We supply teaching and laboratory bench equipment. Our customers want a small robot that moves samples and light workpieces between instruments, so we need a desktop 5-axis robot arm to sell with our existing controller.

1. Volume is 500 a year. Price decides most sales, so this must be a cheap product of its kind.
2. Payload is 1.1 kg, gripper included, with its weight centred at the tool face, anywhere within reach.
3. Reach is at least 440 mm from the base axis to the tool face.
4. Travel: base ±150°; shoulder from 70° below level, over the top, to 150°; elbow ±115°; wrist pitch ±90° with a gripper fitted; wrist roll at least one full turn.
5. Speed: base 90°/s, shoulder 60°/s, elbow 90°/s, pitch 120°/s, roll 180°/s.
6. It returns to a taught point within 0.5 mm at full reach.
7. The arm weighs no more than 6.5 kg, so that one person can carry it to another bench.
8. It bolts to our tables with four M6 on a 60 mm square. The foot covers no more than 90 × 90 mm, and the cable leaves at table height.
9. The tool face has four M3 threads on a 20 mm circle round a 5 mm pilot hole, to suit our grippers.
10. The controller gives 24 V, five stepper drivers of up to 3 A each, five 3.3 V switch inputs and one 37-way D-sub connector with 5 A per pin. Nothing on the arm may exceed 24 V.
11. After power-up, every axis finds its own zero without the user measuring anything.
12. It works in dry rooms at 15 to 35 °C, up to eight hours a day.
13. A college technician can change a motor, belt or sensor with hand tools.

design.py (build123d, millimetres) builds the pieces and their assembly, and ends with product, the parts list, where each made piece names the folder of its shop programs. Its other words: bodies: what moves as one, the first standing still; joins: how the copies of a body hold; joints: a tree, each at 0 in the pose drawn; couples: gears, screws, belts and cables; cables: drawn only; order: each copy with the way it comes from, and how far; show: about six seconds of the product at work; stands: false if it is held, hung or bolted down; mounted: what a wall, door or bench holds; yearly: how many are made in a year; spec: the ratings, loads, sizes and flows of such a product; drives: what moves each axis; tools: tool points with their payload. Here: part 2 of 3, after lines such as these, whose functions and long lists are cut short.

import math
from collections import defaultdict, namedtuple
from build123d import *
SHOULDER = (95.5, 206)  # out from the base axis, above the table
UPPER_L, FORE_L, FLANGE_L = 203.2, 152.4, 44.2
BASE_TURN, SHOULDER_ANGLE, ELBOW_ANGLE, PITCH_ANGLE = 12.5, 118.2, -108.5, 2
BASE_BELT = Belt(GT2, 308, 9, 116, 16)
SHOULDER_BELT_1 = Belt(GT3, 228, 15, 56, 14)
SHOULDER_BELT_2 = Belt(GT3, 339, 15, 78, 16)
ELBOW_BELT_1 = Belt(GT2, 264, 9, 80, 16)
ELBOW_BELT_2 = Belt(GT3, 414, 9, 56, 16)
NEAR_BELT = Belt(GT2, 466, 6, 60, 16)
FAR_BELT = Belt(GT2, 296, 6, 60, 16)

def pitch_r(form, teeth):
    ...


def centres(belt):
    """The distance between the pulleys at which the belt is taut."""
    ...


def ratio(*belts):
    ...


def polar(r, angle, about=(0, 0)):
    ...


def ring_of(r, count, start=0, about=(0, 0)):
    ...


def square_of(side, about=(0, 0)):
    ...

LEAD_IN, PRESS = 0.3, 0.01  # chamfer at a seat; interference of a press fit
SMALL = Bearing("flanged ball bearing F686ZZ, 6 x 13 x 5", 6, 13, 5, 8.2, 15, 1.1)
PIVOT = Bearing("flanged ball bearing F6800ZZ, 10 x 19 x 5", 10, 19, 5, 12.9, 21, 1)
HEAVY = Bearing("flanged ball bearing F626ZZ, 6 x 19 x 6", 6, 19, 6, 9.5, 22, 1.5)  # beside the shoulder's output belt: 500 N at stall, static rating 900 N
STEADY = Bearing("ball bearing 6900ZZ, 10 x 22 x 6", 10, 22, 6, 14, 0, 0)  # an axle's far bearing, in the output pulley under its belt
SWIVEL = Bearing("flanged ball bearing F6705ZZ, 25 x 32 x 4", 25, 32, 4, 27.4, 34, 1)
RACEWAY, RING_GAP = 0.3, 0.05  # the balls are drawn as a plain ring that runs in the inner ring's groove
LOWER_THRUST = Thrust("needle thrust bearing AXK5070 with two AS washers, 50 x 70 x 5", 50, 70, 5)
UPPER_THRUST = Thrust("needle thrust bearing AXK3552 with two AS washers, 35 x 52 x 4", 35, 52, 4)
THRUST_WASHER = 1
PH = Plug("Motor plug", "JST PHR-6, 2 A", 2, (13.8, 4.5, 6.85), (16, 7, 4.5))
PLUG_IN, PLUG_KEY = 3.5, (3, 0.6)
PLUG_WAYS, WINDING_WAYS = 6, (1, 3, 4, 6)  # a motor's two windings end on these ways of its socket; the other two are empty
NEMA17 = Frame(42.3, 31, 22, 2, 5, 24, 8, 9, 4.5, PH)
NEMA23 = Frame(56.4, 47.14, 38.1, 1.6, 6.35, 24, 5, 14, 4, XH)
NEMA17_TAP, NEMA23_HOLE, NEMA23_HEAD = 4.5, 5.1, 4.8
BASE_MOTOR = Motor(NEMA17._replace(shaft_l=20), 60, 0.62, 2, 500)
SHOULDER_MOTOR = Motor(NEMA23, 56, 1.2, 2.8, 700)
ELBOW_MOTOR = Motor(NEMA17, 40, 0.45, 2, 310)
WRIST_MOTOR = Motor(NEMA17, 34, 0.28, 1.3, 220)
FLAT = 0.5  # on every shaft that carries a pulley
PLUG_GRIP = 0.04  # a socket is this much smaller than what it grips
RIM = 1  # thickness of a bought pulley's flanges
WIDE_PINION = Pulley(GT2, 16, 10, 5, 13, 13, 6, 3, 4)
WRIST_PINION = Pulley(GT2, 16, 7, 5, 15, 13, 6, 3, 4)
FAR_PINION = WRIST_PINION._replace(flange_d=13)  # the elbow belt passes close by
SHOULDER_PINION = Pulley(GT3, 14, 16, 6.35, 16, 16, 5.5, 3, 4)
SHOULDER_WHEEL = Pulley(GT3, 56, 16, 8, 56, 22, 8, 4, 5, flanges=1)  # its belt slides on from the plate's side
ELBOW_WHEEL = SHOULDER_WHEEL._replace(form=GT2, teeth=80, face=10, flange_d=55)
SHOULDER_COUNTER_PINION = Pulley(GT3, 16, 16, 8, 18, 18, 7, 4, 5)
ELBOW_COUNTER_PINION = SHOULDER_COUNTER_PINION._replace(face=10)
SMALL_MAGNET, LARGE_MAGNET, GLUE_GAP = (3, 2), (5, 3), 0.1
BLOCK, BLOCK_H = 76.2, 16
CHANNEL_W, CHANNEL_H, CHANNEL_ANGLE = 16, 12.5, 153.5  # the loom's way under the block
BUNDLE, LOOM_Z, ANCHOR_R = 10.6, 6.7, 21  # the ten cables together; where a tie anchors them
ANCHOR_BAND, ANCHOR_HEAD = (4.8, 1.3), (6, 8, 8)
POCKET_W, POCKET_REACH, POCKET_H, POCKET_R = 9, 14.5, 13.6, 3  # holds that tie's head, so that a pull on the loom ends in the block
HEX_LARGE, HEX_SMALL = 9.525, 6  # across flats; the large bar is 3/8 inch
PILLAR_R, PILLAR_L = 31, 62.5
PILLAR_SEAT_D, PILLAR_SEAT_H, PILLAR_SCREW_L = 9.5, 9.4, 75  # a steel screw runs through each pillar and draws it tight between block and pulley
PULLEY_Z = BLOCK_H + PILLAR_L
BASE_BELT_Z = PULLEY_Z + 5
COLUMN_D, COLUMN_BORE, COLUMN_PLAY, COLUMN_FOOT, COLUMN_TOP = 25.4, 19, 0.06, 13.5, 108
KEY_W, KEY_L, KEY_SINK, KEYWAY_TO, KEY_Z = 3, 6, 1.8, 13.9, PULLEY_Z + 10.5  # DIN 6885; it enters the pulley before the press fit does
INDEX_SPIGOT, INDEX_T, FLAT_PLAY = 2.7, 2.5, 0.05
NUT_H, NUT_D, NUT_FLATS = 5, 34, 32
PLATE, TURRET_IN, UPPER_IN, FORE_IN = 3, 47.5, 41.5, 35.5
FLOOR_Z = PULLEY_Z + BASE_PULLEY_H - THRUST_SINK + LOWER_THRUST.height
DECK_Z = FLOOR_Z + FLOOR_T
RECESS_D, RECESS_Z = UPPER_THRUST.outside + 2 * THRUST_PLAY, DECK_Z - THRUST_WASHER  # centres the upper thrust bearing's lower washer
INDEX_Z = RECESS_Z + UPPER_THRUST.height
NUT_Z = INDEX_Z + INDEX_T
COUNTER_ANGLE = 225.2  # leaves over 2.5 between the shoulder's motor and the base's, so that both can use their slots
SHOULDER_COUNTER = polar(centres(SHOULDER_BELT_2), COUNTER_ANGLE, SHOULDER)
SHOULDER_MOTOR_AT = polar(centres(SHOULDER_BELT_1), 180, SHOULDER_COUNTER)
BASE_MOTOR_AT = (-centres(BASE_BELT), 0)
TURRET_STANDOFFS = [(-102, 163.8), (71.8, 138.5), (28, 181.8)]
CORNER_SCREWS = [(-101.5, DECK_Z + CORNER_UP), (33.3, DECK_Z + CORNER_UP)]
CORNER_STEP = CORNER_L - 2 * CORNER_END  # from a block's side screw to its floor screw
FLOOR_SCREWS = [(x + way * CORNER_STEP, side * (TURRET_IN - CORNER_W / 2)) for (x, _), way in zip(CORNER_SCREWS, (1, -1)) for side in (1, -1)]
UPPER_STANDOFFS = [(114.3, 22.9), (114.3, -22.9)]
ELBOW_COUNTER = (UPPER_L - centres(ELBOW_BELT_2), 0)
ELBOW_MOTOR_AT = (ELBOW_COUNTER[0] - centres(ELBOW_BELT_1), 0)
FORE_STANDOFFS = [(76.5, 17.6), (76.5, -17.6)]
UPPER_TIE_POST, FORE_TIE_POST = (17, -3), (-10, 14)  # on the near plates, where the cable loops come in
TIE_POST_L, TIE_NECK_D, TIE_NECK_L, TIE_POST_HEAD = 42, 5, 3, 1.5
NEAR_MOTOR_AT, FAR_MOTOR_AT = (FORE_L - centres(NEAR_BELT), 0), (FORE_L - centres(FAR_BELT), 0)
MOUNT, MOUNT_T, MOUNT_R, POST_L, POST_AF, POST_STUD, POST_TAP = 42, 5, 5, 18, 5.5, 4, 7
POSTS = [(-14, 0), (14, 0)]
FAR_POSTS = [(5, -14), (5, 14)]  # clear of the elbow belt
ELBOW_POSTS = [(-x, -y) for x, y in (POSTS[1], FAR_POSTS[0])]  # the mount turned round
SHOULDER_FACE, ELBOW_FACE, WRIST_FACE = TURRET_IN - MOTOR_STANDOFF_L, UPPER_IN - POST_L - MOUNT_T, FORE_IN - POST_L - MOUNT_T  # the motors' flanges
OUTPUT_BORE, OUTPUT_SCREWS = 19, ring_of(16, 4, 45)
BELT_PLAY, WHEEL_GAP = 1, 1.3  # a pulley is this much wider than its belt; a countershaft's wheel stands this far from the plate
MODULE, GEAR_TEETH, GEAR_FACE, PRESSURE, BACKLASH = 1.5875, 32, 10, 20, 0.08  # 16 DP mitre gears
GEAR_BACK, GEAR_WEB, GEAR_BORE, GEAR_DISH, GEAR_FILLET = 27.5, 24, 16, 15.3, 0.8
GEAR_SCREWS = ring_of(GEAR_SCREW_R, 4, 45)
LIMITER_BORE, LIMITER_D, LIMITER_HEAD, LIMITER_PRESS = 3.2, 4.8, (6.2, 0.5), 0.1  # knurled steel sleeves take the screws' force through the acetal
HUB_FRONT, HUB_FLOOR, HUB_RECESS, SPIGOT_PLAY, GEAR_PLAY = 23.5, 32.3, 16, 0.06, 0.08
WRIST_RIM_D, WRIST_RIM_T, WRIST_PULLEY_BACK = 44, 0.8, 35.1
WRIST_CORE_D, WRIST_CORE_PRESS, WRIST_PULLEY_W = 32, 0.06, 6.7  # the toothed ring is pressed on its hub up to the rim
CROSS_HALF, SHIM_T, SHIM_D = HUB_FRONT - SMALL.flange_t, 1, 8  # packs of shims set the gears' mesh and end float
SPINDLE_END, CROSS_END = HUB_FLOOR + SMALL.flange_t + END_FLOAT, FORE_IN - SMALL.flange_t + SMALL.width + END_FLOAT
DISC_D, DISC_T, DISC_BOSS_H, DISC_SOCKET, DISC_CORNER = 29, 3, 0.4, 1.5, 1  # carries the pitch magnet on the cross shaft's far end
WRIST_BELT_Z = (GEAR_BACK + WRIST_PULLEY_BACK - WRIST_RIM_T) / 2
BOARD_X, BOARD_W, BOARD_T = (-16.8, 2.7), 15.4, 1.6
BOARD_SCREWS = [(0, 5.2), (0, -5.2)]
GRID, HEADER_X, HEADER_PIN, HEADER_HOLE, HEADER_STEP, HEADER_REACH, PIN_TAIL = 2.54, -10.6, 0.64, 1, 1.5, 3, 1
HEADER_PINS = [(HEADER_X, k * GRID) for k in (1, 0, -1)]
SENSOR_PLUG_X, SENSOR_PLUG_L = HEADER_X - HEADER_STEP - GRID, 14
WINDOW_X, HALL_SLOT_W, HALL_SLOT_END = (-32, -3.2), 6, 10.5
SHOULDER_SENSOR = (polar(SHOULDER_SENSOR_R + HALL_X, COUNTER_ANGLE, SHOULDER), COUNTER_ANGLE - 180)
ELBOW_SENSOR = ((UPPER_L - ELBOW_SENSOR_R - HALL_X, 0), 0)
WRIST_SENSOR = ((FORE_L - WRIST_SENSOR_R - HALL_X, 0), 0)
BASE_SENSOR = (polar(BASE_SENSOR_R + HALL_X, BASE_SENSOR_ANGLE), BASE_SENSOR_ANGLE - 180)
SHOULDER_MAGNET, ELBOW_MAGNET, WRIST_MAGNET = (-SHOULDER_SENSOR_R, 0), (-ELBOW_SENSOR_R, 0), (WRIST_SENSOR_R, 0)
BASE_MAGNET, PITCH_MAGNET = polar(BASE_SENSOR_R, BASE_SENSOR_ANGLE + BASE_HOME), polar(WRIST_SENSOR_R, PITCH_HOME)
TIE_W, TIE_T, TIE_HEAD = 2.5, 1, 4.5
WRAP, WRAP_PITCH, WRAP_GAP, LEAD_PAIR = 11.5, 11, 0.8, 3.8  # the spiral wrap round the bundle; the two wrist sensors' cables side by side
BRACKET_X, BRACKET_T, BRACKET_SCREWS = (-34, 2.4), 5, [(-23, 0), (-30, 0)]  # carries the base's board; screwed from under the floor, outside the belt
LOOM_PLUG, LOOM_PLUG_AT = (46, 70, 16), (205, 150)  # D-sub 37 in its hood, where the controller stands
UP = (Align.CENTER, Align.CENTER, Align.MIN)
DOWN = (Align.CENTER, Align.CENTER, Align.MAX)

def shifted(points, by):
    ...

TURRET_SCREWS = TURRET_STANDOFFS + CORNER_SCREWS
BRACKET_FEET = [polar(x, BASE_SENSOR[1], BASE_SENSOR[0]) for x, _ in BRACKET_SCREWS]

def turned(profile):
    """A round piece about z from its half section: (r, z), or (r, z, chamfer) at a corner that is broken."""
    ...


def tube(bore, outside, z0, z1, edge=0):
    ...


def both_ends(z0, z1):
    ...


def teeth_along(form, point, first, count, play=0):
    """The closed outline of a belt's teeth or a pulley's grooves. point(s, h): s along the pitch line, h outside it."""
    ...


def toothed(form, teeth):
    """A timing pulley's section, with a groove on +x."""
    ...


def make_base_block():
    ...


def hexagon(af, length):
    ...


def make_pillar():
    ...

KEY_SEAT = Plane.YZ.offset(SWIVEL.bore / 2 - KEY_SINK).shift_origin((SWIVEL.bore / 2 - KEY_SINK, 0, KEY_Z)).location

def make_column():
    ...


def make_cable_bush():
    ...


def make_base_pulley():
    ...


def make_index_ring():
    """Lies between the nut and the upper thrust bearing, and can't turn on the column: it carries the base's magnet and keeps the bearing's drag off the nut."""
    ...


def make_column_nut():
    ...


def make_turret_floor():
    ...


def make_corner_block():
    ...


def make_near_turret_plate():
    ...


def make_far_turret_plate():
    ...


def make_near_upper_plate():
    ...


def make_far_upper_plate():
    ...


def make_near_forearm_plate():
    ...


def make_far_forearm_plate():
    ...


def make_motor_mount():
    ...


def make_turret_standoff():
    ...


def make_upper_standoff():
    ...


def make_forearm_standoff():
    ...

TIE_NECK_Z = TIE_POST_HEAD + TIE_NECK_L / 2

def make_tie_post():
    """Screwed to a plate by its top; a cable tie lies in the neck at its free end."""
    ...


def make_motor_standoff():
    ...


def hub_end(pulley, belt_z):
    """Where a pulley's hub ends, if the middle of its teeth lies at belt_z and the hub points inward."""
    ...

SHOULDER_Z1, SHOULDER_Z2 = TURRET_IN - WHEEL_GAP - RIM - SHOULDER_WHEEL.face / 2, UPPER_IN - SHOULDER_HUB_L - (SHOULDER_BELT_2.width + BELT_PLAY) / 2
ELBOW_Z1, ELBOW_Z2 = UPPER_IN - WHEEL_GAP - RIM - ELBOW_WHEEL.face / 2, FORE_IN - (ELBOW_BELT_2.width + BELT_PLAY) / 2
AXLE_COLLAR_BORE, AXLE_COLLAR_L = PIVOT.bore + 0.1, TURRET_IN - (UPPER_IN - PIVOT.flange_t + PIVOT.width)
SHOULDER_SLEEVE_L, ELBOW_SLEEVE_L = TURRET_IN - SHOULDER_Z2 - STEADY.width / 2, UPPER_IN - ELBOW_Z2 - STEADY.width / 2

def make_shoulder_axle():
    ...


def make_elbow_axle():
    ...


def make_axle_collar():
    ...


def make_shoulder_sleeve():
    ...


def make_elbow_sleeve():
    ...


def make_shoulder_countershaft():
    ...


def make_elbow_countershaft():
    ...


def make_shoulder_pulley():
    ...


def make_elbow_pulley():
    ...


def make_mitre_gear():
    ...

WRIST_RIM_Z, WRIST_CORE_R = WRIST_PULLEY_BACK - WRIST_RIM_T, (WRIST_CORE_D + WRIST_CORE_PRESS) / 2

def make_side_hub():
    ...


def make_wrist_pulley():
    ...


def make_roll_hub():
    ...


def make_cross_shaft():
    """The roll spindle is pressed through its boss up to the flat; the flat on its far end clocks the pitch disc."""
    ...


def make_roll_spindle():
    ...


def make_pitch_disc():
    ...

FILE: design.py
# ---- Bought parts
def screw(d, length, head_d, head_h, key, button):
    with BuildPart() as piece:
        with BuildSketch(Plane.XZ):
            with BuildLine():
                rim = (head_d / 2, head_h * (0.15 if button else 0.9))
                crown = (key * 0.62 if button else head_d / 2 - 0.1 * head_h, head_h)
                Polyline(crown, (0, head_h), (0, -length), (0.38 * d, -length), (d / 2, 0.12 * d - length), (d / 2, 0), (head_d / 2, 0), rim)
                RadiusArc(rim, crown, -0.65 * head_d) if button else Line(rim, crown)
            make_face()
        revolve(axis=Axis.Z)
        with BuildSketch(Plane.XY.offset(head_h)):
            RegularPolygon(key / 2, 6, major_radius=False)
        extrude(amount=-0.6 * head_h, mode=Mode.SUBTRACT)
    return piece.part


def make_button_screw(d, length):
    return screw(d, length, *{3: (5.7, 1.65, 2), 4: (7.6, 2.2, 2.5), 5: (9.5, 2.75, 3)}[d], True)


def make_cap_screw(d, length):
    return screw(d, length, *{3: (5.5, 3, 2.5), 5: (8.5, 5, 4)}[d], False)


def make_pan_screw(length):
    with BuildPart() as piece:
        add(turned([(0, -length), (1, -length, 0.24), (1, 0), (2, 0), (2, 1.6, 0.8), (0, 1.6)]))
        with Locations((0, 0, 1.6)):
            Box(2, 0.5, 1, align=DOWN, mode=Mode.SUBTRACT)
            Box(0.5, 2, 1, align=DOWN, mode=Mode.SUBTRACT)
    return piece.part


def make_set_screw(d, length):
    with BuildPart() as piece:
        add(turned([(0, -length), (d / 2, -length, 0.12 * d), (d / 2, 0), (0, 0)]))
        with BuildSketch():
            RegularPolygon(d / 4, 6, major_radius=False)
        extrude(amount=-d / 2, mode=Mode.SUBTRACT)
    return piece.part


def make_motor_post():
    with BuildPart() as post:
        add(hexagon(POST_AF, POST_L))
        Cylinder(1.5, POST_STUD, align=DOWN)
        with Locations((0, 0, POST_L)):
            Hole(1.5, POST_TAP)
    return post.part


def make_key(less=0):
    with BuildPart() as key:
        with BuildSketch():
            SlotOverall(KEY_L - less, KEY_W - less, rotation=90)
        extrude(amount=KEY_W)
    return key.part


def make_gear_sleeve():
    """Its head lies on z = 0, its foot on the gear's hub; the knurl is drawn smooth"""
    bore, (head_d, head_t), foot = LIMITER_BORE / 2, LIMITER_HEAD, GEAR_WEB - GEAR_BACK
    return turned([(bore, foot), (LIMITER_D / 2, foot, 0.1), (LIMITER_D / 2, 0), (head_d / 2, 0), (head_d / 2, head_t), (bore, head_t)])


def make_shim_pack():
    """Several thin rings, drawn as one"""
    return tube(SMALL.bore + 0.1, SHIM_D, 0, SHIM_T)


def make_magnet(size):
    return turned([(0, 0), (size[0] / 2, 0, 0.15), (size[0] / 2, size[1], 0.15), (0, size[1])])


def raceway(bearing, gap=0):
    r, middle, half = bearing.ring / 2 + gap, bearing.width / 2, bearing.width / 6 - gap
    return [(r, middle - half), (r - RACEWAY, middle - half), (r - RACEWAY, middle + half), (r, middle + half)]


def make_inner_ring(bearing):
    return turned([(bearing.bore / 2, 0, 0.2), (bearing.ring / 2, 0), *raceway(bearing), (bearing.ring / 2, bearing.width), (bearing.bore / 2, bearing.width, 0.2)])


def make_outer_ring(bearing):
    """With its shields and balls; the flange, if there is one, stands on z = 0."""
    inner, race, outer, w = bearing.ring / 2 + RING_GAP, bearing.outside / 2 - 0.9, bearing.outside / 2, bearing.width
    flange = [(bearing.flange_d / 2, 0), (bearing.flange_d / 2, bearing.flange_t), (outer, bearing.flange_t)] if bearing.flange_d else [(outer, 0, 0.15)]
    return turned([(inner, 0.3), (race, 0.3), (race, 0), *flange, (outer, w, 0.15), (race, w), (race, w - 0.3), (inner, w - 0.3), *raceway(bearing, RING_GAP)[::-1]])


def make_thrust_cage(thrust):
    """With its needles, as a plain ring"""
    return tube(thrust.bore, thrust.outside, 0, thrust.height - 2 * THRUST_WASHER, 0.2)


def make_thrust_washer(thrust):
    return tube(thrust.bore, thrust.outside, 0, THRUST_WASHER, 0.2)


def motor_slice(frame, top, height, heads):
    with BuildPart() as piece:
        with Locations((0, 0, top)):
            Box(frame.side, frame.side, height, align=DOWN)
        chamfer(piece.edges().filter_by(Axis.Z), frame.corner)
        if heads:  # room for the screw heads behind a NEMA 23 flange
            with PolarLocations(frame.screws / math.sqrt(2), 4, 45):
                Cylinder(NEMA23_HEAD, 4 * frame.side, mode=Mode.SUBTRACT)
                Box(frame.side, 2 * NEMA23_HEAD, 4 * frame.side, align=(Align.MIN, Align.CENTER, Align.CENTER), mode=Mode.SUBTRACT)
    return piece.part


def make_motor_caps(motor):
    frame = motor.frame
    with BuildPart() as caps:
        add(motor_slice(frame, 0, frame.front, False))
        Cylinder(frame.pilot / 2, frame.pilot_h, align=UP)
        with Locations((0, 0, frame.pilot_h)):
            Hole(frame.shaft / 2 + 0.1, frame.pilot_h + frame.front - 1)
        with Locations(*square_of(frame.screws)):
            Hole(NEMA23_HOLE / 2, frame.front) if frame == NEMA23 else Hole(1.5, NEMA17_TAP)
        add(motor_slice(frame, frame.rear - motor.length, frame.rear, frame == NEMA23))
    return caps.part


def make_motor_stator(motor):
    frame = motor.frame
    return motor_slice(frame, -frame.front, motor.length - frame.front - frame.rear, frame == NEMA23)


def make_motor_shaft(motor):
    frame = motor.frame
    with BuildPart() as shaft:
        add(turned([(0, 1.2 - frame.front), (frame.shaft / 2, 1.2 - frame.front), (frame.shaft / 2, frame.shaft_l, LEAD_IN), (0, frame.shaft_l)]))
        with Locations((frame.shaft - FLAT, 0, frame.shaft_l)):
            Box(frame.shaft, frame.shaft, frame.shaft_l - 3, align=DOWN, mode=Mode.SUBTRACT)
    return shaft.part


def socket_at(motor):
    """On the rear cap's +x side, its mouth facing out."""
    return Location(Plane((motor.frame.side / 2, 0, motor.frame.rear / 2 - motor.length), (0, 1, 0), (1, 0, 0)))


def make_motor_plug(kind, less=0):
    wide, thick, long = kind.size
    with BuildPart() as plug:
        Box(wide - less, thick - less, long, align=UP)
        with Locations((0, thick / 2, 0)):
            Box(PLUG_KEY[0], 2 * PLUG_KEY[1], long, align=UP)
    return plug.part


def make_motor_socket(kind):
    with BuildPart() as socket:
        Box(*kind.socket, align=UP)
        with Locations((0, 0, kind.socket[2] - PLUG_IN)):
            add(make_motor_plug(kind, PLUG_GRIP), mode=Mode.SUBTRACT)
    return socket.part


def make_bought_pulley(pulley):
    """The hub ends on z = 0; its two set screws point along x and y."""
    with BuildPart() as piece:
        Cylinder(pulley.hub_d / 2, pulley.hub_l, align=UP)
        with Locations(*[(0, 0, pulley.hub_l + k * (pulley.face + RIM)) for k in range(pulley.flanges)]):
            Cylinder(pulley.flange_d / 2, RIM, align=UP)
        extrude(toothed(pulley.form, pulley.teeth).moved(Pos(0, 0, pulley.hub_l + RIM)), amount=pulley.face)
        Hole(pulley.bore / 2)
        with Locations(*[Rot(0, 0, a) * Location((0, 0, pulley.hub_l / 2), (0, 90, 0)) for a in (0, 90)]):
            Cylinder(pulley.screw / 2, pulley.hub_d, align=UP, mode=Mode.SUBTRACT)
    return piece.part


def make_belt(belt, wheel_turn):
    """The wheel turns about the origin, the pinion on +x; the teeth lie in the grooves of a wheel that stands at wheel_turn."""
    form, c = belt.form, centres(belt)
    big, small = pitch_r(form, belt.wheel), pitch_r(form, belt.pinion)
    lean = math.asin((big - small) / c)
    wrap, run = big * (math.pi / 2 + lean), c * math.cos(lean)

    def point(s, h):
        """s along the pitch line from the wheel's -x side, counter-clockwise, and h outside it."""
        s %= belt.length
        if s > belt.length / 2:
            x, y = point(belt.length - s, h)
            return x, -y
        if s < wrap:
            return polar(big + h, 180 + math.degrees(s / big))
        if s < wrap + run:
            return polar(s - wrap, math.degrees(lean), polar(big + h, math.degrees(lean) - 90))
        return polar(small + h, math.degrees((s - belt.length / 2) / small), (c, 0))

    inside = teeth_along(form, lambda s, h: point(s, h + 0.01), math.radians(wheel_turn) * big, belt.length // form.pitch)
    a, b, d, e = (point(s, form.back) for s in (wrap, wrap + run, -wrap - run, -wrap))
    back = Wire([Edge.make_line(a, b), Edge.make_three_point_arc(b, point(belt.length / 2, form.back), d), Edge.make_line(d, e), Edge.make_three_point_arc(e, point(0, form.back), a)])
    with BuildPart() as piece:
        extrude(Face(back, [inside]).moved(Pos(0, 0, -belt.width / 2)), amount=belt.width, dir=(0, 0, 1))
    return piece.part


Tie = namedtuple("Tie", "post bundle head", defaults=[1])  # the diameters that it is drawn tight round; the side that its head lies on
HEX_CORNERS = 2 * HEX_SMALL / math.sqrt(3)
STANDOFF_TIE, POST_TIE, LEAD_TIE = Tie(HEX_CORNERS, WRAP), Tie(TIE_NECK_D, WRAP), Tie(HEX_CORNERS, LEAD_PAIR, -1)


def tie_reach(tie):
    return (tie.post + tie.bundle) / 2 + TIE_T + 0.1


def make_cable_tie(tie):
    """A figure of eight: round a post on z, and round the bundle that passes it along y."""
    with BuildPart() as piece:
        Cylinder(tie.post / 2 + TIE_T, TIE_W)
        with Locations(Location((tie_reach(tie), 0, 0), (90, 0, 0))):
            Cylinder(tie.bundle / 2 + TIE_T, TIE_W)
            with Locations((0, tie.head * (tie.bundle + TIE_HEAD) / 2)):
                Box(TIE_HEAD, TIE_HEAD - TIE_T, TIE_HEAD)
            Cylinder(tie.bundle / 2, TIE_HEAD, mode=Mode.SUBTRACT)
        Hole(tie.post / 2 - PRESS)
    return piece.part


def make_loom_tie():
    """Drawn tight round the bundle on z, its head on +x."""
    with BuildPart() as tie:
        Cylinder(BUNDLE / 2 + ANCHOR_BAND[1], ANCHOR_BAND[0])
        with Locations((BUNDLE / 2, 0)):
            Box(*ANCHOR_HEAD, align=(Align.MIN, Align.CENTER, Align.CENTER))
        Hole(BUNDLE / 2 + 0.01)
    return tie.part


def make_loom_plug():
    length, width, height = LOOM_PLUG
    with BuildPart() as plug:
        with BuildSketch():
            Polygon((0, -11), (length - 14, -width / 2), (length, -width / 2), (length, width / 2), (length - 14, width / 2), (0, 11), align=None)
        extrude(amount=height)
        fillet(plug.edges().filter_by(Axis.Z), 2)
        with BuildSketch(Plane.YZ.offset(length)):
            with Locations((0, height / 2)):
                Trapezoid(56.2, 9, 80)
        extrude(amount=6)
    return plug.part


# ---- Layout. A link's frame has x along the link and z toward the near side.
NEAR, FAR = 1, -1
FLIP = Rot(180, 0, 0)
BASE = Rot(0, 0, BASE_TURN)
CHANNEL = BASE * Rot(0, 0, CHANNEL_ANGLE)
WORLD = Location()
TURRET = Location(Plane.XZ)
UPPER = TURRET * Location(SHOULDER, SHOULDER_ANGLE)
FORE = UPPER * Location((UPPER_L, 0), ELBOW_ANGLE)
HAND = FORE * Location((FORE_L, 0), PITCH_ANGLE)

PLACES, BODIES, JOINS, PLUGGING = defaultdict(list), defaultdict(list), [], []


def on(link, at, z, side=NEAR, turn=0):
    """A place z from the link's middle plane on that side, with its own z pointing outward."""
    return link * Pos(*at, side * z) * Rot(0, 0, turn) * (WORLD if side == NEAR else FLIP)


def way(place, sign=1):
    return [round(sign * v, 6) for v in Plane(place).z_dir]


def spot(link, x, y, z=0):
    return [round(v, 3) for v in (link * Pos(x, y, z)).position]


def copy(piece, body, place):
    PLACES[piece].append(place)
    BODIES[body].append(name := f"{piece}-{len(PLACES[piece])}")
    return name


def put(names, place, sign=1, travel=30):
    """A step of the order: the copies come along the z of that place."""
    return {"put": names, "from": way(place, sign), "travel": travel}


def group(name, steps, place, sign=1, travel=120):
    return [{"group": name, "steps": steps}, put(["@" + name], place, sign, travel)]


def screws(piece, body, places, travel=25):
    """Every screw in metal but the nut's lock goes in with medium thread locker, which joins doesn't list"""
    return put([copy(piece, body, place) for place in places], places[0], travel=travel)


def fit_bearing(name, place, housing, outer_body, inner_body):
    rings = [copy(name + " outer ring", outer_body, place), copy(name + " inner ring", inner_body, place)]
    JOINS.append([rings[0], housing, "press"])  # an N7 seat
    return put(rings, place, -1, 20)


def fit_magnet(piece, body, place, host, sign=1):
    JOINS.append([magnet := copy(piece, body, place), host, "glue"])
    return put([magnet], place, sign, 10)


def fit_thrust(name, thrust, z, lower_body, upper_body):
    parts = (("washer", lower_body, 0), ("cage", lower_body, THRUST_WASHER), ("washer", upper_body, thrust.height - THRUST_WASHER))
    return put([copy(f"{name} thrust {part}", body, Pos(0, 0, z + up)) for part, body, up in parts], WORLD)


def fit_plug(piece, body, place, socket, *moves):
    """The plugs go in last, when the loom is threaded. moves: the way out, in the plug's own frame."""
    JOINS.append([plug := copy(piece, body, place), socket, "press"])  # a plug holds by its contacts and friction lock, and pulls off by hand
    PLUGGING.append({"put": [plug], "path": [spot(Location((0, 0, 0), place.orientation), *move) for move in moves]})


def fit_pulley(piece, pulley, body, place, sign=1):
    """A bought pulley and its set screws, the first on the shaft's flat."""
    steps = [put([copy(piece, body, place)], place, sign, 60)]
    for angle, tip in ((0, pulley.bore / 2 - FLAT), (90, pulley.bore / 2)):
        at = place * Rot(0, 0, angle) * Location((tip + pulley.screw_l, 0, pulley.hub_l / 2), (0, 90, 0))
        steps.append(screws(f"Set screw M{pulley.screw}x{pulley.screw_l}", body, [at]))
    return steps


def fit_motor(name, motor, body, rotor, face, plug_turn, plug_way, pinion_piece, pinion, reach, turn, posts=(), mount_turn=0):
    """A motor with its pinion, and its mount if it stands on posts. face: the middle of its flange; reach: from there to the belt's middle.
    Gives the steps, and the place where its leads leave the plug."""
    case = face * Rot(0, 0, plug_turn)
    socket, kind = case * socket_at(motor), motor.frame.plug
    seated = socket * Pos(0, 0, kind.socket[2] - PLUG_IN)
    unit = [copy(name + " caps", body, case), copy(name + " stator", body, case), copy(name + " socket", body, socket), copy(name + " shaft", rotor, face * Rot(0, 0, turn))]
    fit_plug(kind.piece, body, seated, unit[2], (0, 0, PLUG_IN + 0.5), plug_way)
    steps = [{"put": unit}, *fit_pulley(pinion_piece, pinion, rotor, face * Pos(0, 0, hub_end(pinion, reach)) * Rot(0, 0, turn))]
    if posts:
        steps += [put([copy("Motor mount", body, face * Rot(0, 0, mount_turn))], face), screws("Button screw M3x8", body, [face * Pos(*at, MOUNT_T) for at in square_of(NEMA17.screws)]),
                  screws("Motor post", body, [face * Pos(*at, MOUNT_T) for at in posts])]
    return steps, seated * Pos(0, 0, kind.size[2])


def fit_sensor(name, body, place, sign, plug_way=((0, 0, -20),)):
    """A board with its parts. sign: 1 if they face the screw heads."""
    board, hall, header = (copy(piece, body, place) for piece in ("Sensor board", "Hall switch", "Sensor header"))
    JOINS.extend([[hall, board, "solder"], [header, board, "solder"]])
    fit_plug("Sensor plug", body, place, header, (-HEADER_REACH - 0.1, 0, 0), *plug_way)
    steps = [{"put": [board]}, put([hall, header], place, travel=10)]
    heads = [place * Pos(*at, BOARD_T) if sign > 0 else place * Pos(*at) * FLIP for at in BOARD_SCREWS]
    return [*group(name, steps, place, sign, 20), screws("Pan screw M2x4", body, heads)]


def sensor_on(link, sensor, inside, side):
    return on(link, sensor[0], inside + PLATE + BOARD_T, side, sensor[1]) * FLIP


def pinion_turn(belt, wheel_turn):
    """How the pinion stands, from the line of centres, if the wheel stands at wheel_turn."""
    return (wheel_turn * ratio(belt) - 180 * belt.length / belt.form.pitch / belt.pinion) % (360 / belt.pinion)


def hang(piece, body, place):
    """An endless belt is laid over its pulleys from the open side"""
    return {"put": [copy(piece, body, place)], "in_place": "threaded"}


def fit_plate(piece, body, link, inside, side):
    return copy(piece, body, link * Pos(0, 0, inside if side == NEAR else -inside - PLATE))


def plate_screws(body, link, points, inside, side, piece="Button screw M3x10"):
    return screws(piece, body, [on(link, at, inside + PLATE, side) for at in points])


def fit_standoffs(piece, body, link, points, inside):
    return [put([copy(piece, body, link * Pos(*at)) for at in points], link), plate_screws(body, link, points, inside, FAR)]


def fit_output_pulley(piece, belt, middle, body, link, inside, axle_body):
    place = on(link, (0, 0), middle - (belt.width + BELT_PLAY) / 2, FAR)
    name = copy(piece, body, place)
    steps = [{"put": [name]}, fit_bearing("Steady bearing", on(link, (0, 0), middle - STEADY.width / 2, FAR), name, body, axle_body)]
    return [*group(piece.lower(), steps, link, travel=30), plate_screws(body, link, OUTPUT_SCREWS, inside, FAR, "Button screw M4x12")]


def fit_collar(piece, body, link, z, side):
    place = on(link, (0, 0), z, side)
    return put([copy(piece, body, place)], place, travel=20)


def fit_tie_post(body, link, at, inside):
    return [put([copy("Tie post", body, link * Pos(*at, inside - TIE_POST_L))], link, -1), plate_screws(body, link, [at], inside, NEAR)]


def fit_countershaft(name, body, link, at, turn, wheel, pinion, z1, z2):
    steps = [{"put": [copy(name + " countershaft", body, on(link, at, 0, NEAR, turn))]},
             *fit_pulley(name + " counter wheel", wheel, body, on(link, at, hub_end(wheel, z1), NEAR, turn)),
             *fit_pulley(name + " counter pinion", pinion, body, on(link, at, hub_end(pinion, z2), FAR, turn))]
    return group(name + " countershaft", steps, link)


def fit_shims(place):
    return put([copy("Shim pack", "wrist cross", place)], place)


def fit_gear(name, hub_piece, body, place, turn):
    """A mitre gear on its hub, with two bearings; shims lie between these and the shaft's shoulder."""
    at = place * Rot(0, 0, turn)
    hub = copy(hub_piece, body, at)
    steps = [{"put": [hub]}, *[fit_bearing("Small bearing", at * seat, hub, body, "wrist cross") for seat in (Pos(0, 0, CROSS_HALF), Pos(0, 0, HUB_FLOOR + SMALL.flange_t) * FLIP)]]
    if hub_piece == "Roll hub":  # the flange keeps the spindle's end screw captive; a key drives it through the pilot bore
        steps += [screws("Button screw M4x6", "wrist cross", [place * Pos(0, 0, SPINDLE_END)]), put([copy("Tool flange", body, at)], at)]
    if hub_piece == "Side hub":
        JOINS.append([pulley := copy("Wrist pulley", body, at * Pos(0, 0, WRIST_RIM_Z - WRIST_PULLEY_W)), hub, "press"])
        steps.append(put([pulley], at, -1))
    if body == "near gear":
        steps.append(fit_magnet("Small magnet", body, at * Pos(*WRIST_MAGNET, WRIST_PULLEY_BACK - SMALL_MAGNET[1]), hub))
    gear, seats = copy("Mitre gear", body, at), [at * Pos(*p, GEAR_WEB) * FLIP for p in GEAR_SCREWS]
    sleeves = [copy("Gear sleeve", body, seat) for seat in seats]
    JOINS.extend([sleeve, gear, "press"] for sleeve in sleeves)
    steps += [*group(name + " with sleeves", [{"put": [gear]}, put(sleeves, at, -1)], at, -1, 30),
              screws("Cap screw M3x20" if hub_piece == "Roll hub" else "Cap screw M3x10", body, [seat * Pos(0, 0, LIMITER_HEAD[1]) for seat in seats])]
    return [fit_shims(place * Pos(0, 0, CROSS_HALF - SHIM_T)), *group(name, steps, place, travel=40)]


# How each wheel stands against its belt's line of centres, so that teeth and grooves meet
BASE_WHEEL_TURN = BASE_TURN - 180
SHOULDER_TURN_2 = SHOULDER_ANGLE - COUNTER_ANGLE
SHOULDER_TURN_1 = pinion_turn(SHOULDER_BELT_2, SHOULDER_TURN_2) + COUNTER_ANGLE - 180
ELBOW_TURN_2 = ELBOW_ANGLE - 180
ELBOW_TURN_1 = pinion_turn(ELBOW_BELT_2, ELBOW_TURN_2)
WRIST_TURN = PITCH_ANGLE - 180

# Base
pulley = copy("Base pulley", "base", BASE * Pos(0, 0, PULLEY_Z))
JOINS.append([column := copy("Column", "base", BASE), pulley, "press"])
bushes = {copy("Cable bush", "base", place): place for place in both_ends(COLUMN_FOOT, COLUMN_TOP)}
JOINS += [[bush, column, "snap"] for bush in bushes]
JOINS.append([key := copy("Key", "base", BASE * KEY_SEAT), column, "press"])
ORDER = group("pedestal", [
    {"put": [copy("Base block", "base", BASE)]}, put([copy("Pillar", "base", BASE * Pos(*at, BLOCK_H)) for at in ring_of(PILLAR_R, 4)], WORLD),
    *group("column", [{"put": [column]}, put([key], BASE * KEY_SEAT), put([pulley], WORLD, travel=40), *[put([bush], place) for bush, place in bushes.items()]], WORLD),
    screws(f"Cap screw M5x{PILLAR_SCREW_L}", "base", [BASE * Pos(*at, PILLAR_SEAT_H) * FLIP for at in ring_of(PILLAR_R, 4)], PILLAR_SCREW_L + 15)], WORLD)
ORDER.append(fit_thrust("Lower", LOWER_THRUST, FLOOR_Z - LOWER_THRUST.height, "base", "turret"))

# Turret floor with the base drive. The swivel bearing stops on its flange and floats on the column, so the nut's preload passes through the needles alone.
floor = copy("Turret floor", "turret", Pos(0, 0, FLOOR_Z))
swivel_step = fit_bearing("Swivel bearing", Pos(0, 0, RECESS_Z + SWIVEL.flange_t) * FLIP, floor, "turret", "base")
steps, BASE_LEAD = fit_motor("Base motor", BASE_MOTOR, "turret", "base rotor", Pos(*BASE_MOTOR_AT, DECK_Z) * FLIP, -90, (0, -30, 0),
                             "Wide pinion", WIDE_PINION, DECK_Z - BASE_BELT_Z, -pinion_turn(BASE_BELT, BASE_WHEEL_TURN))
blocks = [Pos(x, y, DECK_Z) * Rot(0, 0, 180 if x < 0 else 0) * Pos(CORNER_STEP / 2, 0) for x, y in FLOOR_SCREWS]
ORDER += group("floor", [
    {"put": [floor]}, swivel_step, put([copy("Corner block", "turret", at) for at in blocks], WORLD),
    screws("Button screw M3x10", "turret", [Pos(*at, FLOOR_Z) * FLIP for at in FLOOR_SCREWS]), *group("base motor", steps, WORLD),
    screws("Button screw M3x8", "turret", [Pos(*at, FLOOR_Z) * FLIP for at in square_of(NEMA17.screws, BASE_MOTOR_AT)])], WORLD)
ORDER.append(hang("Base belt", "turret", Pos(0, 0, BASE_BELT_Z) * Rot(0, 0, 180)))
ORDER.append(fit_thrust("Upper", UPPER_THRUST, RECESS_Z, "turret", "base"))
index_at, nut_at = BASE * Pos(0, 0, INDEX_Z), BASE * Pos(0, 0, NUT_Z) * Rot(0, 0, 90)
index = copy("Index ring", "base", index_at)
ORDER += group("index", [{"put": [index]}, fit_magnet("Small magnet", "base", index_at * Pos(*BASE_MAGNET, INDEX_T - SMALL_MAGNET[1]), index)], WORLD)

ORDER += [put([copy("Column nut", "base", nut_at)], WORLD), screws("Nut lock", "base", [nut_at * Location((SWIVEL.bore / 2 + 4, 0, NUT_H / 2), (0, 90, 0))])]
BASE_BOARD = Pos(*BASE_SENSOR[0], DECK_Z + BRACKET_T) * Rot(0, 0, BASE_SENSOR[1])
ORDER += group("bracket", [{"put": [copy("Sensor bracket", "turret", BASE_BOARD * Pos(0, 0, -BRACKET_T))]},
                          *fit_sensor("base sensor", "turret", BASE_BOARD, 1, [(-24, 0, 0), (0, 0, 80)])], WORLD)
ORDER.append(screws("Button screw M3x10", "turret", [Pos(*at, FLOOR_Z) * FLIP for at in BRACKET_FEET]))

# The far plates go on first, each with what it carries. A motor is screwed to its plate on the bench, at the slack end of its slots and with its belt
# round its pinion; the belt goes over its wheel as the plate and the wheel come together.
# In service, motors and boards come off by outside screws and the base belt passes over the block; any other belt needs a side plate lifted.
SHOULDER_BOARD, ELBOW_BOARD = sensor_on(TURRET, SHOULDER_SENSOR, TURRET_IN, FAR), sensor_on(UPPER, ELBOW_SENSOR, UPPER_IN, FAR)
NEAR_BOARD, FAR_BOARD = (sensor_on(FORE, WRIST_SENSOR, FORE_IN, side) for side in (NEAR, FAR))


def fit_side(piece, body, link, inside, side, at, shaft_body, pivot_body=None, kind=("Small bearing", SMALL)):
    """A plate with its bearings pressed in from the inner face."""
    name = fit_plate(piece, body, link, inside, side)
    steps = [{"put": [name]}, fit_bearing(kind[0], on(link, at, inside - kind[1].flange_t, side), name, body, shaft_body)]
    if pivot_body:
        steps.append(fit_bearing("Pivot bearing", on(link, (0, 0), inside - PIVOT.flange_t, side), name, body, pivot_body))
    return steps


ORDER += group("far turret side", [
    *fit_side("Far turret plate", "turret", TURRET, TURRET_IN, FAR, SHOULDER_COUNTER, "shoulder countershaft", kind=("Heavy bearing", HEAVY)),
    *fit_sensor("shoulder sensor", "turret", SHOULDER_BOARD, -1), *fit_standoffs("Turret standoff", "turret", TURRET, TURRET_STANDOFFS, TURRET_IN)], TURRET, FAR)
ORDER.append(plate_screws("turret", TURRET, CORNER_SCREWS, TURRET_IN, FAR))

ORDER += group("far upper side", [
    *fit_side("Far upper plate", "upper arm", UPPER, UPPER_IN, FAR, ELBOW_COUNTER, "elbow countershaft"),
    fit_magnet("Large magnet", "upper arm", on(UPPER, SHOULDER_MAGNET, UPPER_IN, FAR), "Far upper plate-1"),
    *fit_output_pulley("Shoulder pulley", SHOULDER_BELT_2, SHOULDER_Z2, "upper arm", UPPER, UPPER_IN, "turret"), *fit_sensor("elbow sensor", "upper arm", ELBOW_BOARD, -1),
    *fit_standoffs("Upper standoff", "upper arm", UPPER, UPPER_STANDOFFS, UPPER_IN),
    put([copy("Shoulder axle", "turret", UPPER)], UPPER), fit_collar("Shoulder sleeve", "turret", UPPER, TURRET_IN - SHOULDER_SLEEVE_L, FAR)], TURRET)
ORDER.append(plate_screws("turret", TURRET, [SHOULDER], TURRET_IN, FAR, "Button screw M5x12"))
ORDER += fit_countershaft("Shoulder", "shoulder countershaft", TURRET, SHOULDER_COUNTER, SHOULDER_TURN_1 + 180, SHOULDER_WHEEL, SHOULDER_COUNTER_PINION, SHOULDER_Z1, SHOULDER_Z2)
ORDER.append(hang("Shoulder output belt", "turret", on(TURRET, SHOULDER, -SHOULDER_Z2, NEAR, COUNTER_ANGLE)))

steps, FAR_LEAD = fit_motor("Wrist motor", WRIST_MOTOR, "forearm", "far rotor", on(FORE, FAR_MOTOR_AT, WRIST_FACE, FAR), 180, (-50, 0, 0),
                            "Far pinion", FAR_PINION, WRIST_BELT_Z - WRIST_FACE, -pinion_turn(FAR_BELT, WRIST_TURN), FAR_POSTS)
ORDER += group("far forearm side", [
    *fit_side("Far forearm plate", "forearm", FORE, FORE_IN, FAR, (FORE_L, 0), "wrist cross"),
    fit_magnet("Large magnet", "forearm", on(FORE, ELBOW_MAGNET, FORE_IN, FAR), "Far forearm plate-1"),
    *fit_output_pulley("Elbow pulley", ELBOW_BELT_2, ELBOW_Z2, "forearm", FORE, FORE_IN, "upper arm"), *fit_sensor("far sensor", "forearm", FAR_BOARD, -1),
    *fit_standoffs("Forearm standoff", "forearm", FORE, FORE_STANDOFFS, FORE_IN),
    *group("far motor", [*steps, hang("Far wrist belt", "forearm", on(FORE, (FORE_L, 0), -WRIST_BELT_Z, NEAR, 180))], FORE),
    plate_screws("forearm", FORE, shifted(FAR_POSTS, FAR_MOTOR_AT), FORE_IN, FAR, "Button screw M3x8"),
    put([copy("Elbow axle", "upper arm", FORE)], FORE), fit_collar("Elbow sleeve", "upper arm", FORE, UPPER_IN - ELBOW_SLEEVE_L, FAR)], TURRET)
ORDER.append(plate_screws("upper arm", UPPER, [(UPPER_L, 0)], UPPER_IN, FAR, "Button screw M5x12"))
ORDER += fit_countershaft("Elbow", "elbow countershaft", UPPER, ELBOW_COUNTER, ELBOW_TURN_1 + 180, ELBOW_WHEEL, ELBOW_COUNTER_PINION, ELBOW_Z1, ELBOW_Z2)
ORDER.append(hang("Elbow output belt", "upper arm", on(UPPER, (UPPER_L, 0), -ELBOW_Z2, NEAR, 180)))

# Differential. Moving a shim from a side gear's shoulder to its outside brings the gear further into mesh.
OUTWARD, INWARD, HALF_TOOTH = HAND * Rot(0, 90, 0), HAND * Rot(0, -90, 0), 180 / GEAR_TEETH
cross, spindle = copy("Cross shaft", "wrist cross", HAND * Rot(0, 0, 180)), copy("Roll spindle", "wrist cross", INWARD)
JOINS.append([spindle, cross, "press"])
steps = [{"put": [cross]}, put([spindle], INWARD, travel=50), *fit_gear("output gear", "Roll hub", "flange", OUTWARD, HALF_TOOTH),
         *fit_gear("idler gear", "Idler hub", "idler", INWARD, HALF_TOOTH), screws("Button screw M4x6", "wrist cross", [INWARD * Pos(0, 0, SPINDLE_END)])]
for name, place in (("near gear", HAND), ("far gear", HAND * FLIP)):
    steps += [*fit_gear(name, "Side hub", name, place, 0), fit_shims(place * Pos(0, 0, HUB_FLOOR + SMALL.flange_t))]
ORDER += group("differential", steps, TURRET)
disc_at = on(HAND, (0, 0), CROSS_END, FAR, 180)
disc = copy("Pitch disc", "wrist cross", disc_at)
ORDER += group("pitch disc", [{"put": [disc]}, fit_magnet("Small magnet", "wrist cross", disc_at * Pos(*PITCH_MAGNET, DISC_BOSS_H), disc)], disc_at, travel=20)
ORDER.append(screws("Button screw M4x6", "wrist cross", [disc_at * Pos(0, 0, DISC_T)]))

# Near side of the forearm
steps, NEAR_LEAD = fit_motor("Wrist motor", WRIST_MOTOR, "forearm", "near rotor", on(FORE, NEAR_MOTOR_AT, WRIST_FACE), 0, (50, 0, 0),
                             "Wrist pinion", WRIST_PINION, WRIST_BELT_Z - WRIST_FACE, pinion_turn(NEAR_BELT, WRIST_TURN), POSTS)
ORDER += group("near forearm side", [
    *fit_side("Near forearm plate", "forearm", FORE, FORE_IN, NEAR, (FORE_L, 0), "wrist cross", "upper arm"),
    *fit_sensor("near sensor", "forearm", NEAR_BOARD, -1), *fit_tie_post("forearm", FORE, FORE_TIE_POST, FORE_IN),
    *group("near motor", [*steps, hang("Near wrist belt", "forearm", on(FORE, (FORE_L, 0), WRIST_BELT_Z, NEAR, 180))], FORE, FAR),
    plate_screws("forearm", FORE, shifted(POSTS, NEAR_MOTOR_AT), FORE_IN, NEAR, "Button screw M3x8")], TURRET)
ORDER += [plate_screws("forearm", FORE, FORE_STANDOFFS, FORE_IN, NEAR), screws("Button screw M4x6", "wrist cross", [on(HAND, (0, 0), CROSS_END)]),
          fit_collar("Axle collar", "upper arm", FORE, UPPER_IN - AXLE_COLLAR_L, NEAR)]

# Near side of the upper arm
steps, ELBOW_LEAD = fit_motor("Elbow motor", ELBOW_MOTOR, "upper arm", "elbow rotor", on(UPPER, ELBOW_MOTOR_AT, ELBOW_FACE), -90, (0, 0, 30),
                              "Wide pinion", WIDE_PINION, ELBOW_Z1 - ELBOW_FACE, pinion_turn(ELBOW_BELT_1, ELBOW_TURN_1), ELBOW_POSTS, 180)
ORDER += group("near upper side", [
    *fit_side("Near upper plate", "upper arm", UPPER, UPPER_IN, NEAR, ELBOW_COUNTER, "elbow countershaft", "turret"), *fit_tie_post("upper arm", UPPER, UPPER_TIE_POST, UPPER_IN),
    *group("elbow motor", [*steps, hang("Elbow motor belt", "upper arm", on(UPPER, ELBOW_COUNTER, ELBOW_Z1, NEAR, 180))], UPPER, FAR),
    plate_screws("upper arm", UPPER, shifted(ELBOW_POSTS, ELBOW_MOTOR_AT), UPPER_IN, NEAR, "Button screw M3x8")], TURRET)
ORDER += [plate_screws("upper arm", UPPER, UPPER_STANDOFFS, UPPER_IN, NEAR), plate_screws("upper arm", UPPER, [(UPPER_L, 0)], UPPER_IN, NEAR, "Button screw M5x12"),
          fit_collar("Axle collar", "turret", UPPER, TURRET_IN - AXLE_COLLAR_L, NEAR)]

# Near side of the turret
face = on(TURRET, SHOULDER_MOTOR_AT, SHOULDER_FACE)
steps, SHOULDER_LEAD = fit_motor("Shoulder motor", SHOULDER_MOTOR, "turret", "shoulder rotor", face, 0, (60, 0, 0),
                                 "Shoulder pinion", SHOULDER_PINION, SHOULDER_Z1 - SHOULDER_FACE, pinion_turn(SHOULDER_BELT_1, SHOULDER_TURN_1))
steps += [put([copy("Motor standoff", "turret", face * Pos(*at)) for at in square_of(NEMA23.screws)], face),
          screws("Cap screw M5x12", "turret", [face * Pos(*at, -NEMA23.front) * FLIP for at in square_of(NEMA23.screws)]),
          hang("Shoulder motor belt", "turret", on(TURRET, SHOULDER_COUNTER, SHOULDER_Z1, NEAR, 180))]
ORDER += [{"group": "near turret side", "steps": [
    *fit_side("Near turret plate", "turret", TURRET, TURRET_IN, NEAR, SHOULDER_COUNTER, "shoulder countershaft"), *group("shoulder motor", steps, TURRET, FAR),
    plate_screws("turret", TURRET, square_of(NEMA23.screws, SHOULDER_MOTOR_AT), TURRET_IN, NEAR, "Button screw M5x12")]},
    {"put": ["@near turret side"], "path": [[0, -25, 0], [0, 0, 40], [0, -95, 0]]}]  # it comes in high, so that the motor's socket passes over the wheel
ORDER += [plate_screws("turret", TURRET, TURRET_SCREWS, TURRET_IN, NEAR), plate_screws("turret", TURRET, [SHOULDER], TURRET_IN, NEAR, "Button screw M5x12"), *PLUGGING]


def fit_tie(piece, tie, body, link, at, z, angle, post):
    """Gives the middle of the bundle in the tie; the bundle passes along its y."""
    place = link * Pos(*at, z) * Rot(0, 0, angle)
    JOINS.append([name := copy(piece, body, place), post, "tie"])
    ORDER.append({"put": [name], "in_place": "tied"})
    return place * Pos(tie_reach(tie), 0)


TURRET_TIE = fit_tie("Cable tie", STANDOFF_TIE, "turret", TURRET, TURRET_STANDOFFS[1], 0, -73, "Turret standoff-2")
SHOULDER_TIE = fit_tie("Post tie", POST_TIE, "upper arm", UPPER, UPPER_TIE_POST, UPPER_IN - TIE_POST_L + TIE_NECK_Z, -90, "Tie post-2")
UPPER_TIE = fit_tie("Cable tie", STANDOFF_TIE, "upper arm", UPPER, UPPER_STANDOFFS[0], 0, 150, "Upper standoff-1")
ELBOW_TIE = fit_tie("Post tie", POST_TIE, "forearm", FORE, FORE_TIE_POST, FORE_IN - TIE_POST_L + TIE_NECK_Z, 66, "Tie post-1")
SENSOR_TIE = fit_tie("Lead tie", LEAD_TIE, "forearm", FORE, FORE_STANDOFFS[0], 23, -90, "Forearm standoff-1")
ORDER.append({"put": [copy("Loom tie", "base", CHANNEL * Location(Plane((ANCHOR_R, 0, LOOM_Z), (0, -1, 0), (1, 0, 0))))], "in_place": "tied"})
ORDER.append(put([copy("Loom plug", "base", Pos(*LOOM_PLUG_AT))], WORLD))

# ---- Wiring
MOTOR_CABLE, SENSOR_CABLE, LEAD, SLEEVE = 3.2, 1.8, 1.3, 15  # four twisted leads; three twisted leads; one lead; braid
LANES = {name: polar(r, angle) for r, start, names in ((2.8, 0, ("base", "shoulder", "elbow", "near", "far")),
                                                      (4.4, 36, ("base sensor", "shoulder sensor", "elbow sensor", "near sensor", "far sensor")))
         for name, angle in zip(names, range(start, 360, 72))}  # where each cable lies in the bundle
LOOM_BEND = 14


def stations(body, link, points):
    return [(body, Vector(spot(link, *p)), None) for p in points]


def heading(body, link, point, toward):
    at = Vector(spot(link, *point))
    return [(body, at, (Vector(spot(link, *(a + b for a, b in zip(point, toward)))) - at).normalized())]


def smooth(route):
    """Stations with no direction of their own take that of the arc through their neighbours."""
    out = []
    for k, (body, at, toward) in enumerate(route):
        if toward is None:
            before, after = at - route[k - 1][1], route[k + 1][1] - at
            toward = (before.normalized() * after.length + after.normalized() * before.length).normalized()
        out.append((body, at, toward))
    return out


def lane(route, name):
    """One cable's line in the bundle that follows the route."""
    out, across, last = [], Vector(0, 0, 1), route[0][2]
    for body, at, toward in route:
        across = across - (last + toward) * (across.dot(toward) / (1 + last.dot(toward)))
        out.append((body, at + across * LANES[name][0] + toward.cross(across) * LANES[name][1], toward))
        last = toward
    return out


def cable(d, finish, route):
    return {"d": d, "finish": finish, "through": [[body, [round(v, 2) for v in at], [round(v, 3) for v in toward]] for body, at, toward in smooth(route)]}


def in_turns(route):
    """The same route, on one body, with a station at each turn of its spiral wrap."""
    line = Edge.make_spline([at for _, at, _ in route], [route[0][2], route[-1][2]])
    turns = round(line.length / WRAP_PITCH)
    return [(route[0][0], line @ (k / turns), line % (k / turns)) for k in range(turns + 1)]


def wrapped(route):
    """The bundle, and the turns of the wrap with the gaps between them."""
    return [cable(WRAP - 1, "#0a0a0a fabric", route),
            *[cable(WRAP, "black plastic", [(a[0], a[1] + a[2] * WRAP_GAP / 2, a[2]), (b[0], b[1] - b[2] * WRAP_GAP / 2, b[2])]) for a, b in zip(route, route[1:])]]


LOOM = smooth([*heading("base", WORLD, (*LOOM_PLUG_AT, LOOM_PLUG[2] / 2), (-1, 0, 0)),
               *stations("base", WORLD, [(165, 150, 22), (115, 150, 60), (55, 150, 74), (-13, 150, 58), (-76, 150, 44), (-150, 150, 35), (-222, 141, 31), (-268, 110, 41), (-276, 58, 51),
                                         (-238, 6, 46), (-192, -22, 30), (-150, -31, 19), (-108, -22, 22.5), (-74, -4, 13)]),
               *heading("base", CHANNEL, (50, 0, SLEEVE / 2), (-1, 0, -0.12))])
RISER = [*heading("base", CHANNEL, (ANCHOR_R + POCKET_W / 2, 0, LOOM_Z), (-1, 0, 0)), *heading("base", CHANNEL, (LOOM_BEND - 3, 0, LOOM_Z), (-1, 0, 0)),
         *heading("base", CHANNEL, (-3, 0, LOOM_Z + LOOM_BEND), (0, 0, 1)), *heading("base", WORLD, (0, 0, 45), (0, 0, 1)),
         *heading("turret", WORLD, (2.5, 0, COLUMN_TOP - 1), (0, 0, 1))]
TO_FRONT = [*heading("turret", WORLD, (2.5 + LOOM_BEND, 0, COLUMN_TOP - 1 + LOOM_BEND), (1, 0, 0)), *heading("turret", WORLD, (64, 0, 125), (1, 0, 0.25)),
            *heading("turret", TURRET_TIE, (0, 0, 0), (0, 1, 0))]
SHOULDER_LOOP = [*in_turns([*heading("turret", WORLD, (88, 0, 131), (1, 0, -0.1)), *stations("turret", WORLD, [(110, 0, 125), (141, 0, 120), (172, 0, 126), (200, 0, 143), (212, 0, 170), (211, 0, 196), (196, 0, 218)]),
                            *heading("turret", WORLD, (163, 0, 232), (-1, 0, 0.12))]), *heading("upper arm", UPPER, (2.5, -28, 1), (0.05, 1, 0))]
THROUGH_TIE = heading("upper arm", SHOULDER_TIE, (0, 0, 0), (0, 1, 0))
UP_THE_ARM = [*heading("upper arm", UPPER, (28, -13.5, 2), (1, -0.15, 0)), *heading("upper arm", UPPER, (ELBOW_COUNTER[0], -16.5, 0), (1, 0, 0)), *heading("upper arm", UPPER, (92, 4, 0), (0.7, 0.7, 0))]
ELBOW_LOOP = [*in_turns([*heading("upper arm", UPPER_TIE, (0, 0, 0), (0, -1, 0)), *stations("upper arm", WORLD, [(-21, 0, 289), (-51, 0, 294), (-76, 0, 308), (-95, 0, 332), (-100, 0, 356), (-95, 0, 382)]),
                         *heading("upper arm", WORLD, (-80, 0, 401), (0.8, 0, 0.6))]),
              *in_turns([*heading("forearm", FORE, (-38, 32.5, -2), (1, -0.15, 0)), *heading("forearm", ELBOW_TIE, (0, 0, 0), (0, -1, 0))])]
TRUNK = LOOM + RISER
TO_UPPER = TRUNK + TO_FRONT + SHOULDER_LOOP + THROUGH_TIE
TO_FORE = TO_UPPER + UP_THE_ARM + ELBOW_LOOP


def into_sensor(body, board, y=0):
    return heading(body, board, (SENSOR_PLUG_X - SENSOR_PLUG_L, y, BOARD_T + GRID / 2), (0.6, 0, -0.8))


def by_window(body, board):
    return heading(body, board, (WINDOW_X[0] - 0.5, 0, 14), (0, 0, -1)) + into_sensor(body, board)


def by_lead_tie(side):
    """Over the far motor's back, midway between the near belt's runs, and through the tie."""
    return stations("forearm", FORE, [(4, 17 + side, 6), (12, 10 + side, 19), (26, 3 + side, 23), (58, 3 + side, 23)]) + heading("forearm", SENSOR_TIE, (-side * SENSOR_CABLE / 2, 0, 0), (0, 1, 0))


ELBOW_FORK = heading("upper arm", UPPER, (10, -21, -17), (-1, -0.3, 0))  # where the elbow motor's four leads part
NEAR_FORK = heading("forearm", NEAR_BOARD, (WINDOW_X[0] - 12, 0, 9), (1, 0, -0.4))  # and the near sensor's three
ELBOW_WAYS = [PH.pitch * (number - (PLUG_WAYS + 1) / 2) for number in WINDING_WAYS]  # from the middle of the plug

# The controller is a cabinet of its own, with the mains fuse and earth; the arm carries 24 V at most.
# Its 24 V, 12 A supply feeds five chopper drivers of 3 A; its power button cuts them all. Its 3.3 V rail, 50 mA, feeds the sensors.
# The D-sub plug takes 35 leads, each of 5 A at most. Every motor has its own four leads (A+, A-, B+, B-) in ways 1, 3, 4 and 6 of its plug, AWG 22 to the shoulder and AWG 24 to the others:
#   driver 1, 2 A: base motor; driver 2, 2.8 A: shoulder motor; driver 3, 2 A: elbow motor; drivers 4 and 5, 1.3 A: near and far wrist motor.
# Every homing board has its own three leads of AWG 26 (3.3 V, ground, signal), 5 mA, to homing inputs 1 to 5: base, shoulder, elbow, near side gear, pitch.
# There are no brakes, encoders or fans on the arm: without current it sinks, so it is parked folded.
# Twisted leads are drawn as one round cable, the braid as a smooth sleeve, and the turns of the spiral wrap as rings
CABLES = [
    cable(SLEEVE, "#262324 fabric", LOOM),
    cable(BUNDLE + 0.4, "#262324 fabric", [LOOM[-1], RISER[0]]),
    *wrapped(in_turns(TO_FRONT[:2])), *wrapped(SHOULDER_LOOP), cable(WRAP, "black plastic", UP_THE_ARM), *wrapped(ELBOW_LOOP),
    cable(MOTOR_CABLE, "black plastic", lane(TRUNK, "base") + stations("turret", WORLD, [(7, 10, 121), (6, 29, 124), (-4, 41, 128), (-45, 41, 146), (-70, 40, 153)])
          + [("turret", BASE_LEAD.position, Vector(-0.6, -0.8, 0))]),
    cable(MOTOR_CABLE, "black plastic", lane(TRUNK, "shoulder") + stations("turret", WORLD, [(9, 2, 124), (13, 15, 136)]) + [("turret", SHOULDER_LEAD.position, Vector(-0.8, 0.6, 0))]),
    cable(MOTOR_CABLE, "red plastic", lane(TO_UPPER, "elbow") + heading("upper arm", UPPER, (29, -18, -8), (0, -0.2, -1)) + ELBOW_FORK),
    *[cable(LEAD, colour + " plastic", [*ELBOW_FORK, *stations("upper arm", UPPER, [(-4, -25 - k, -17), (-13, -31 - k, -17), (ELBOW_MOTOR_AT[0] + x + 7, -35.5 - k * 0.5, -17)]),
                                        *heading("upper arm", ELBOW_LEAD, (x, 0, 0), (0, 0, -1))]) for k, (x, colour) in enumerate(zip(ELBOW_WAYS, ("red", "black", "blue", "green")))],
    cable(MOTOR_CABLE, "blue plastic", lane(TO_FORE, "near") + stations("forearm", FORE, [(5, 17, -5), (12, 13, -13), (5, 11, -21), (-6, 8, -20)])
          + [("forearm", NEAR_LEAD.position, Vector(way(FORE * Rot(90, 0, 0))) * 0.8 - Vector(way(NEAR_LEAD)) * 0.6)]),
    cable(MOTOR_CABLE, "green plastic", lane(TO_FORE, "far") + stations("forearm", FORE, [(4, 16, 3), (9, 8, 13)])
          + [("forearm", FAR_LEAD.position, Vector(way(FORE * Rot(90, 0, 0))) * 0.8 - Vector(way(FAR_LEAD)) * 0.6)]),
    cable(SENSOR_CABLE, "grey plastic", lane(TRUNK, "base sensor") + stations("turret", WORLD, [(4, 10, 117), (0, 28, 112), (-20, 40, 107), (-46, 42, 106), (-53.5, 36, 106)])
          + heading("turret", BASE_BOARD, (SENSOR_PLUG_X - SENSOR_PLUG_L, 0, BOARD_T + GRID / 2), (1, 0, 0))),
    cable(SENSOR_CABLE, "grey plastic", lane(TRUNK + TO_FRONT[:1], "shoulder sensor") + stations("turret", WORLD, [(36, 6, 130), (45, 18, 150)]) + by_window("turret", SHOULDER_BOARD)),
    cable(SENSOR_CABLE, "white plastic", lane(TO_UPPER + UP_THE_ARM[:2], "elbow sensor") + stations("upper arm", UPPER, [(76, -14, -6), (100, -5, -14)]) + by_window("upper arm", ELBOW_BOARD)),
    cable(SENSOR_CABLE, "red plastic", lane(TO_FORE, "near sensor") + by_lead_tie(1) + NEAR_FORK),
    *[cable(LEAD, colour + " plastic", NEAR_FORK + into_sensor("forearm", NEAR_BOARD, y)) for (_, y), colour in zip(HEADER_PINS, ("red", "blue", "green"))],
    cable(SENSOR_CABLE, "green plastic", lane(TO_FORE, "far sensor") + by_lead_tie(-1) + stations("forearm", FORE, [(94, 5, 4)]) + by_window("forearm", FAR_BOARD)),
]


def copies(piece, shape):
    return [place * shape for place in PLACES[piece]]


if __name__ == "__main__":
    assembly = Compound(children=[
        *copies("Base block", make_base_block()),  # Base block
        *copies("Pillar", make_pillar()),  # Pillar
        *copies("Column", make_column()),  # Column
        *copies("Cable bush", make_cable_bush()),  # Cable bush
        *copies("Base pulley", make_base_pulley()),  # Base pulley
        *copies("Key", make_key()),  # Key
        *copies("Index ring", make_index_ring()),  # Index ring
        *copies("Column nut", make_column_nut()),  # Column nut
        *copies("Turret floor", make_turret_floor()),  # Turret floor
        *copies("Corner block", make_corner_block()),  # Corner block
        *copies("Near turret plate", make_near_turret_plate()),  # Near turret plate
        *copies("Far turret plate", make_far_turret_plate()),  # Far turret plate
        *copies("Turret standoff", make_turret_standoff()),  # Turret standoff
        *copies("Motor standoff", make_motor_standoff()),  # Motor standoff
        *copies("Shoulder countershaft", make_shoulder_countershaft()),  # Shoulder countershaft
        *copies("Shoulder axle", make_shoulder_axle()),  # Shoulder axle
        *copies("Axle collar", make_axle_collar()),  # Axle collar
        *copies("Shoulder sleeve", make_shoulder_sleeve()),  # Shoulder sleeve
        *copies("Elbow sleeve", make_elbow_sleeve()),  # Elbow sleeve
        *copies("Shoulder pulley", make_shoulder_pulley()),  # Shoulder pulley
        *copies("Near upper plate", make_near_upper_plate()),  # Near upper plate
        *copies("Far upper plate", make_far_upper_plate()),  # Far upper plate
        *copies("Upper standoff", make_upper_standoff()),  # Upper standoff
        *copies("Motor mount", make_motor_mount()),  # Motor mount
        *copies("Elbow countershaft", make_elbow_countershaft()),  # Elbow countershaft
        *copies("Elbow axle", make_elbow_axle()),  # Elbow axle
        *copies("Elbow pulley", make_elbow_pulley()),  # Elbow pulley
        *copies("Near forearm plate", make_near_forearm_plate()),  # Near forearm plate
        *copies("Far forearm plate", make_far_forearm_plate()),  # Far forearm plate
        *copies("Forearm standoff", make_forearm_standoff()),  # Forearm standoff
        *copies("Tie post", make_tie_post()),  # Tie post
        *copies("Cross shaft", make_cross_shaft()),  # Cross shaft
        *copies("Roll spindle", make_roll_spindle()),  # Roll spindle
        *copies("Pitch disc", make_pitch_disc()),  # Pitch disc
        *copies("Shim pack", make_shim_pack()),  # Shim pack
        *copies("Mitre gear", make_mitre_gear()),  # Mitre gear
        *copies("Gear sleeve", make_gear_sleeve()),  # Gear sleeve
        *copies("Wrist pulley", make_wrist_pulley()),  # Wrist pulley
        *copies("Side hub", make_side_hub()),  # Side hub
        *copies("Roll hub", make_roll_hub()),  # Roll hub
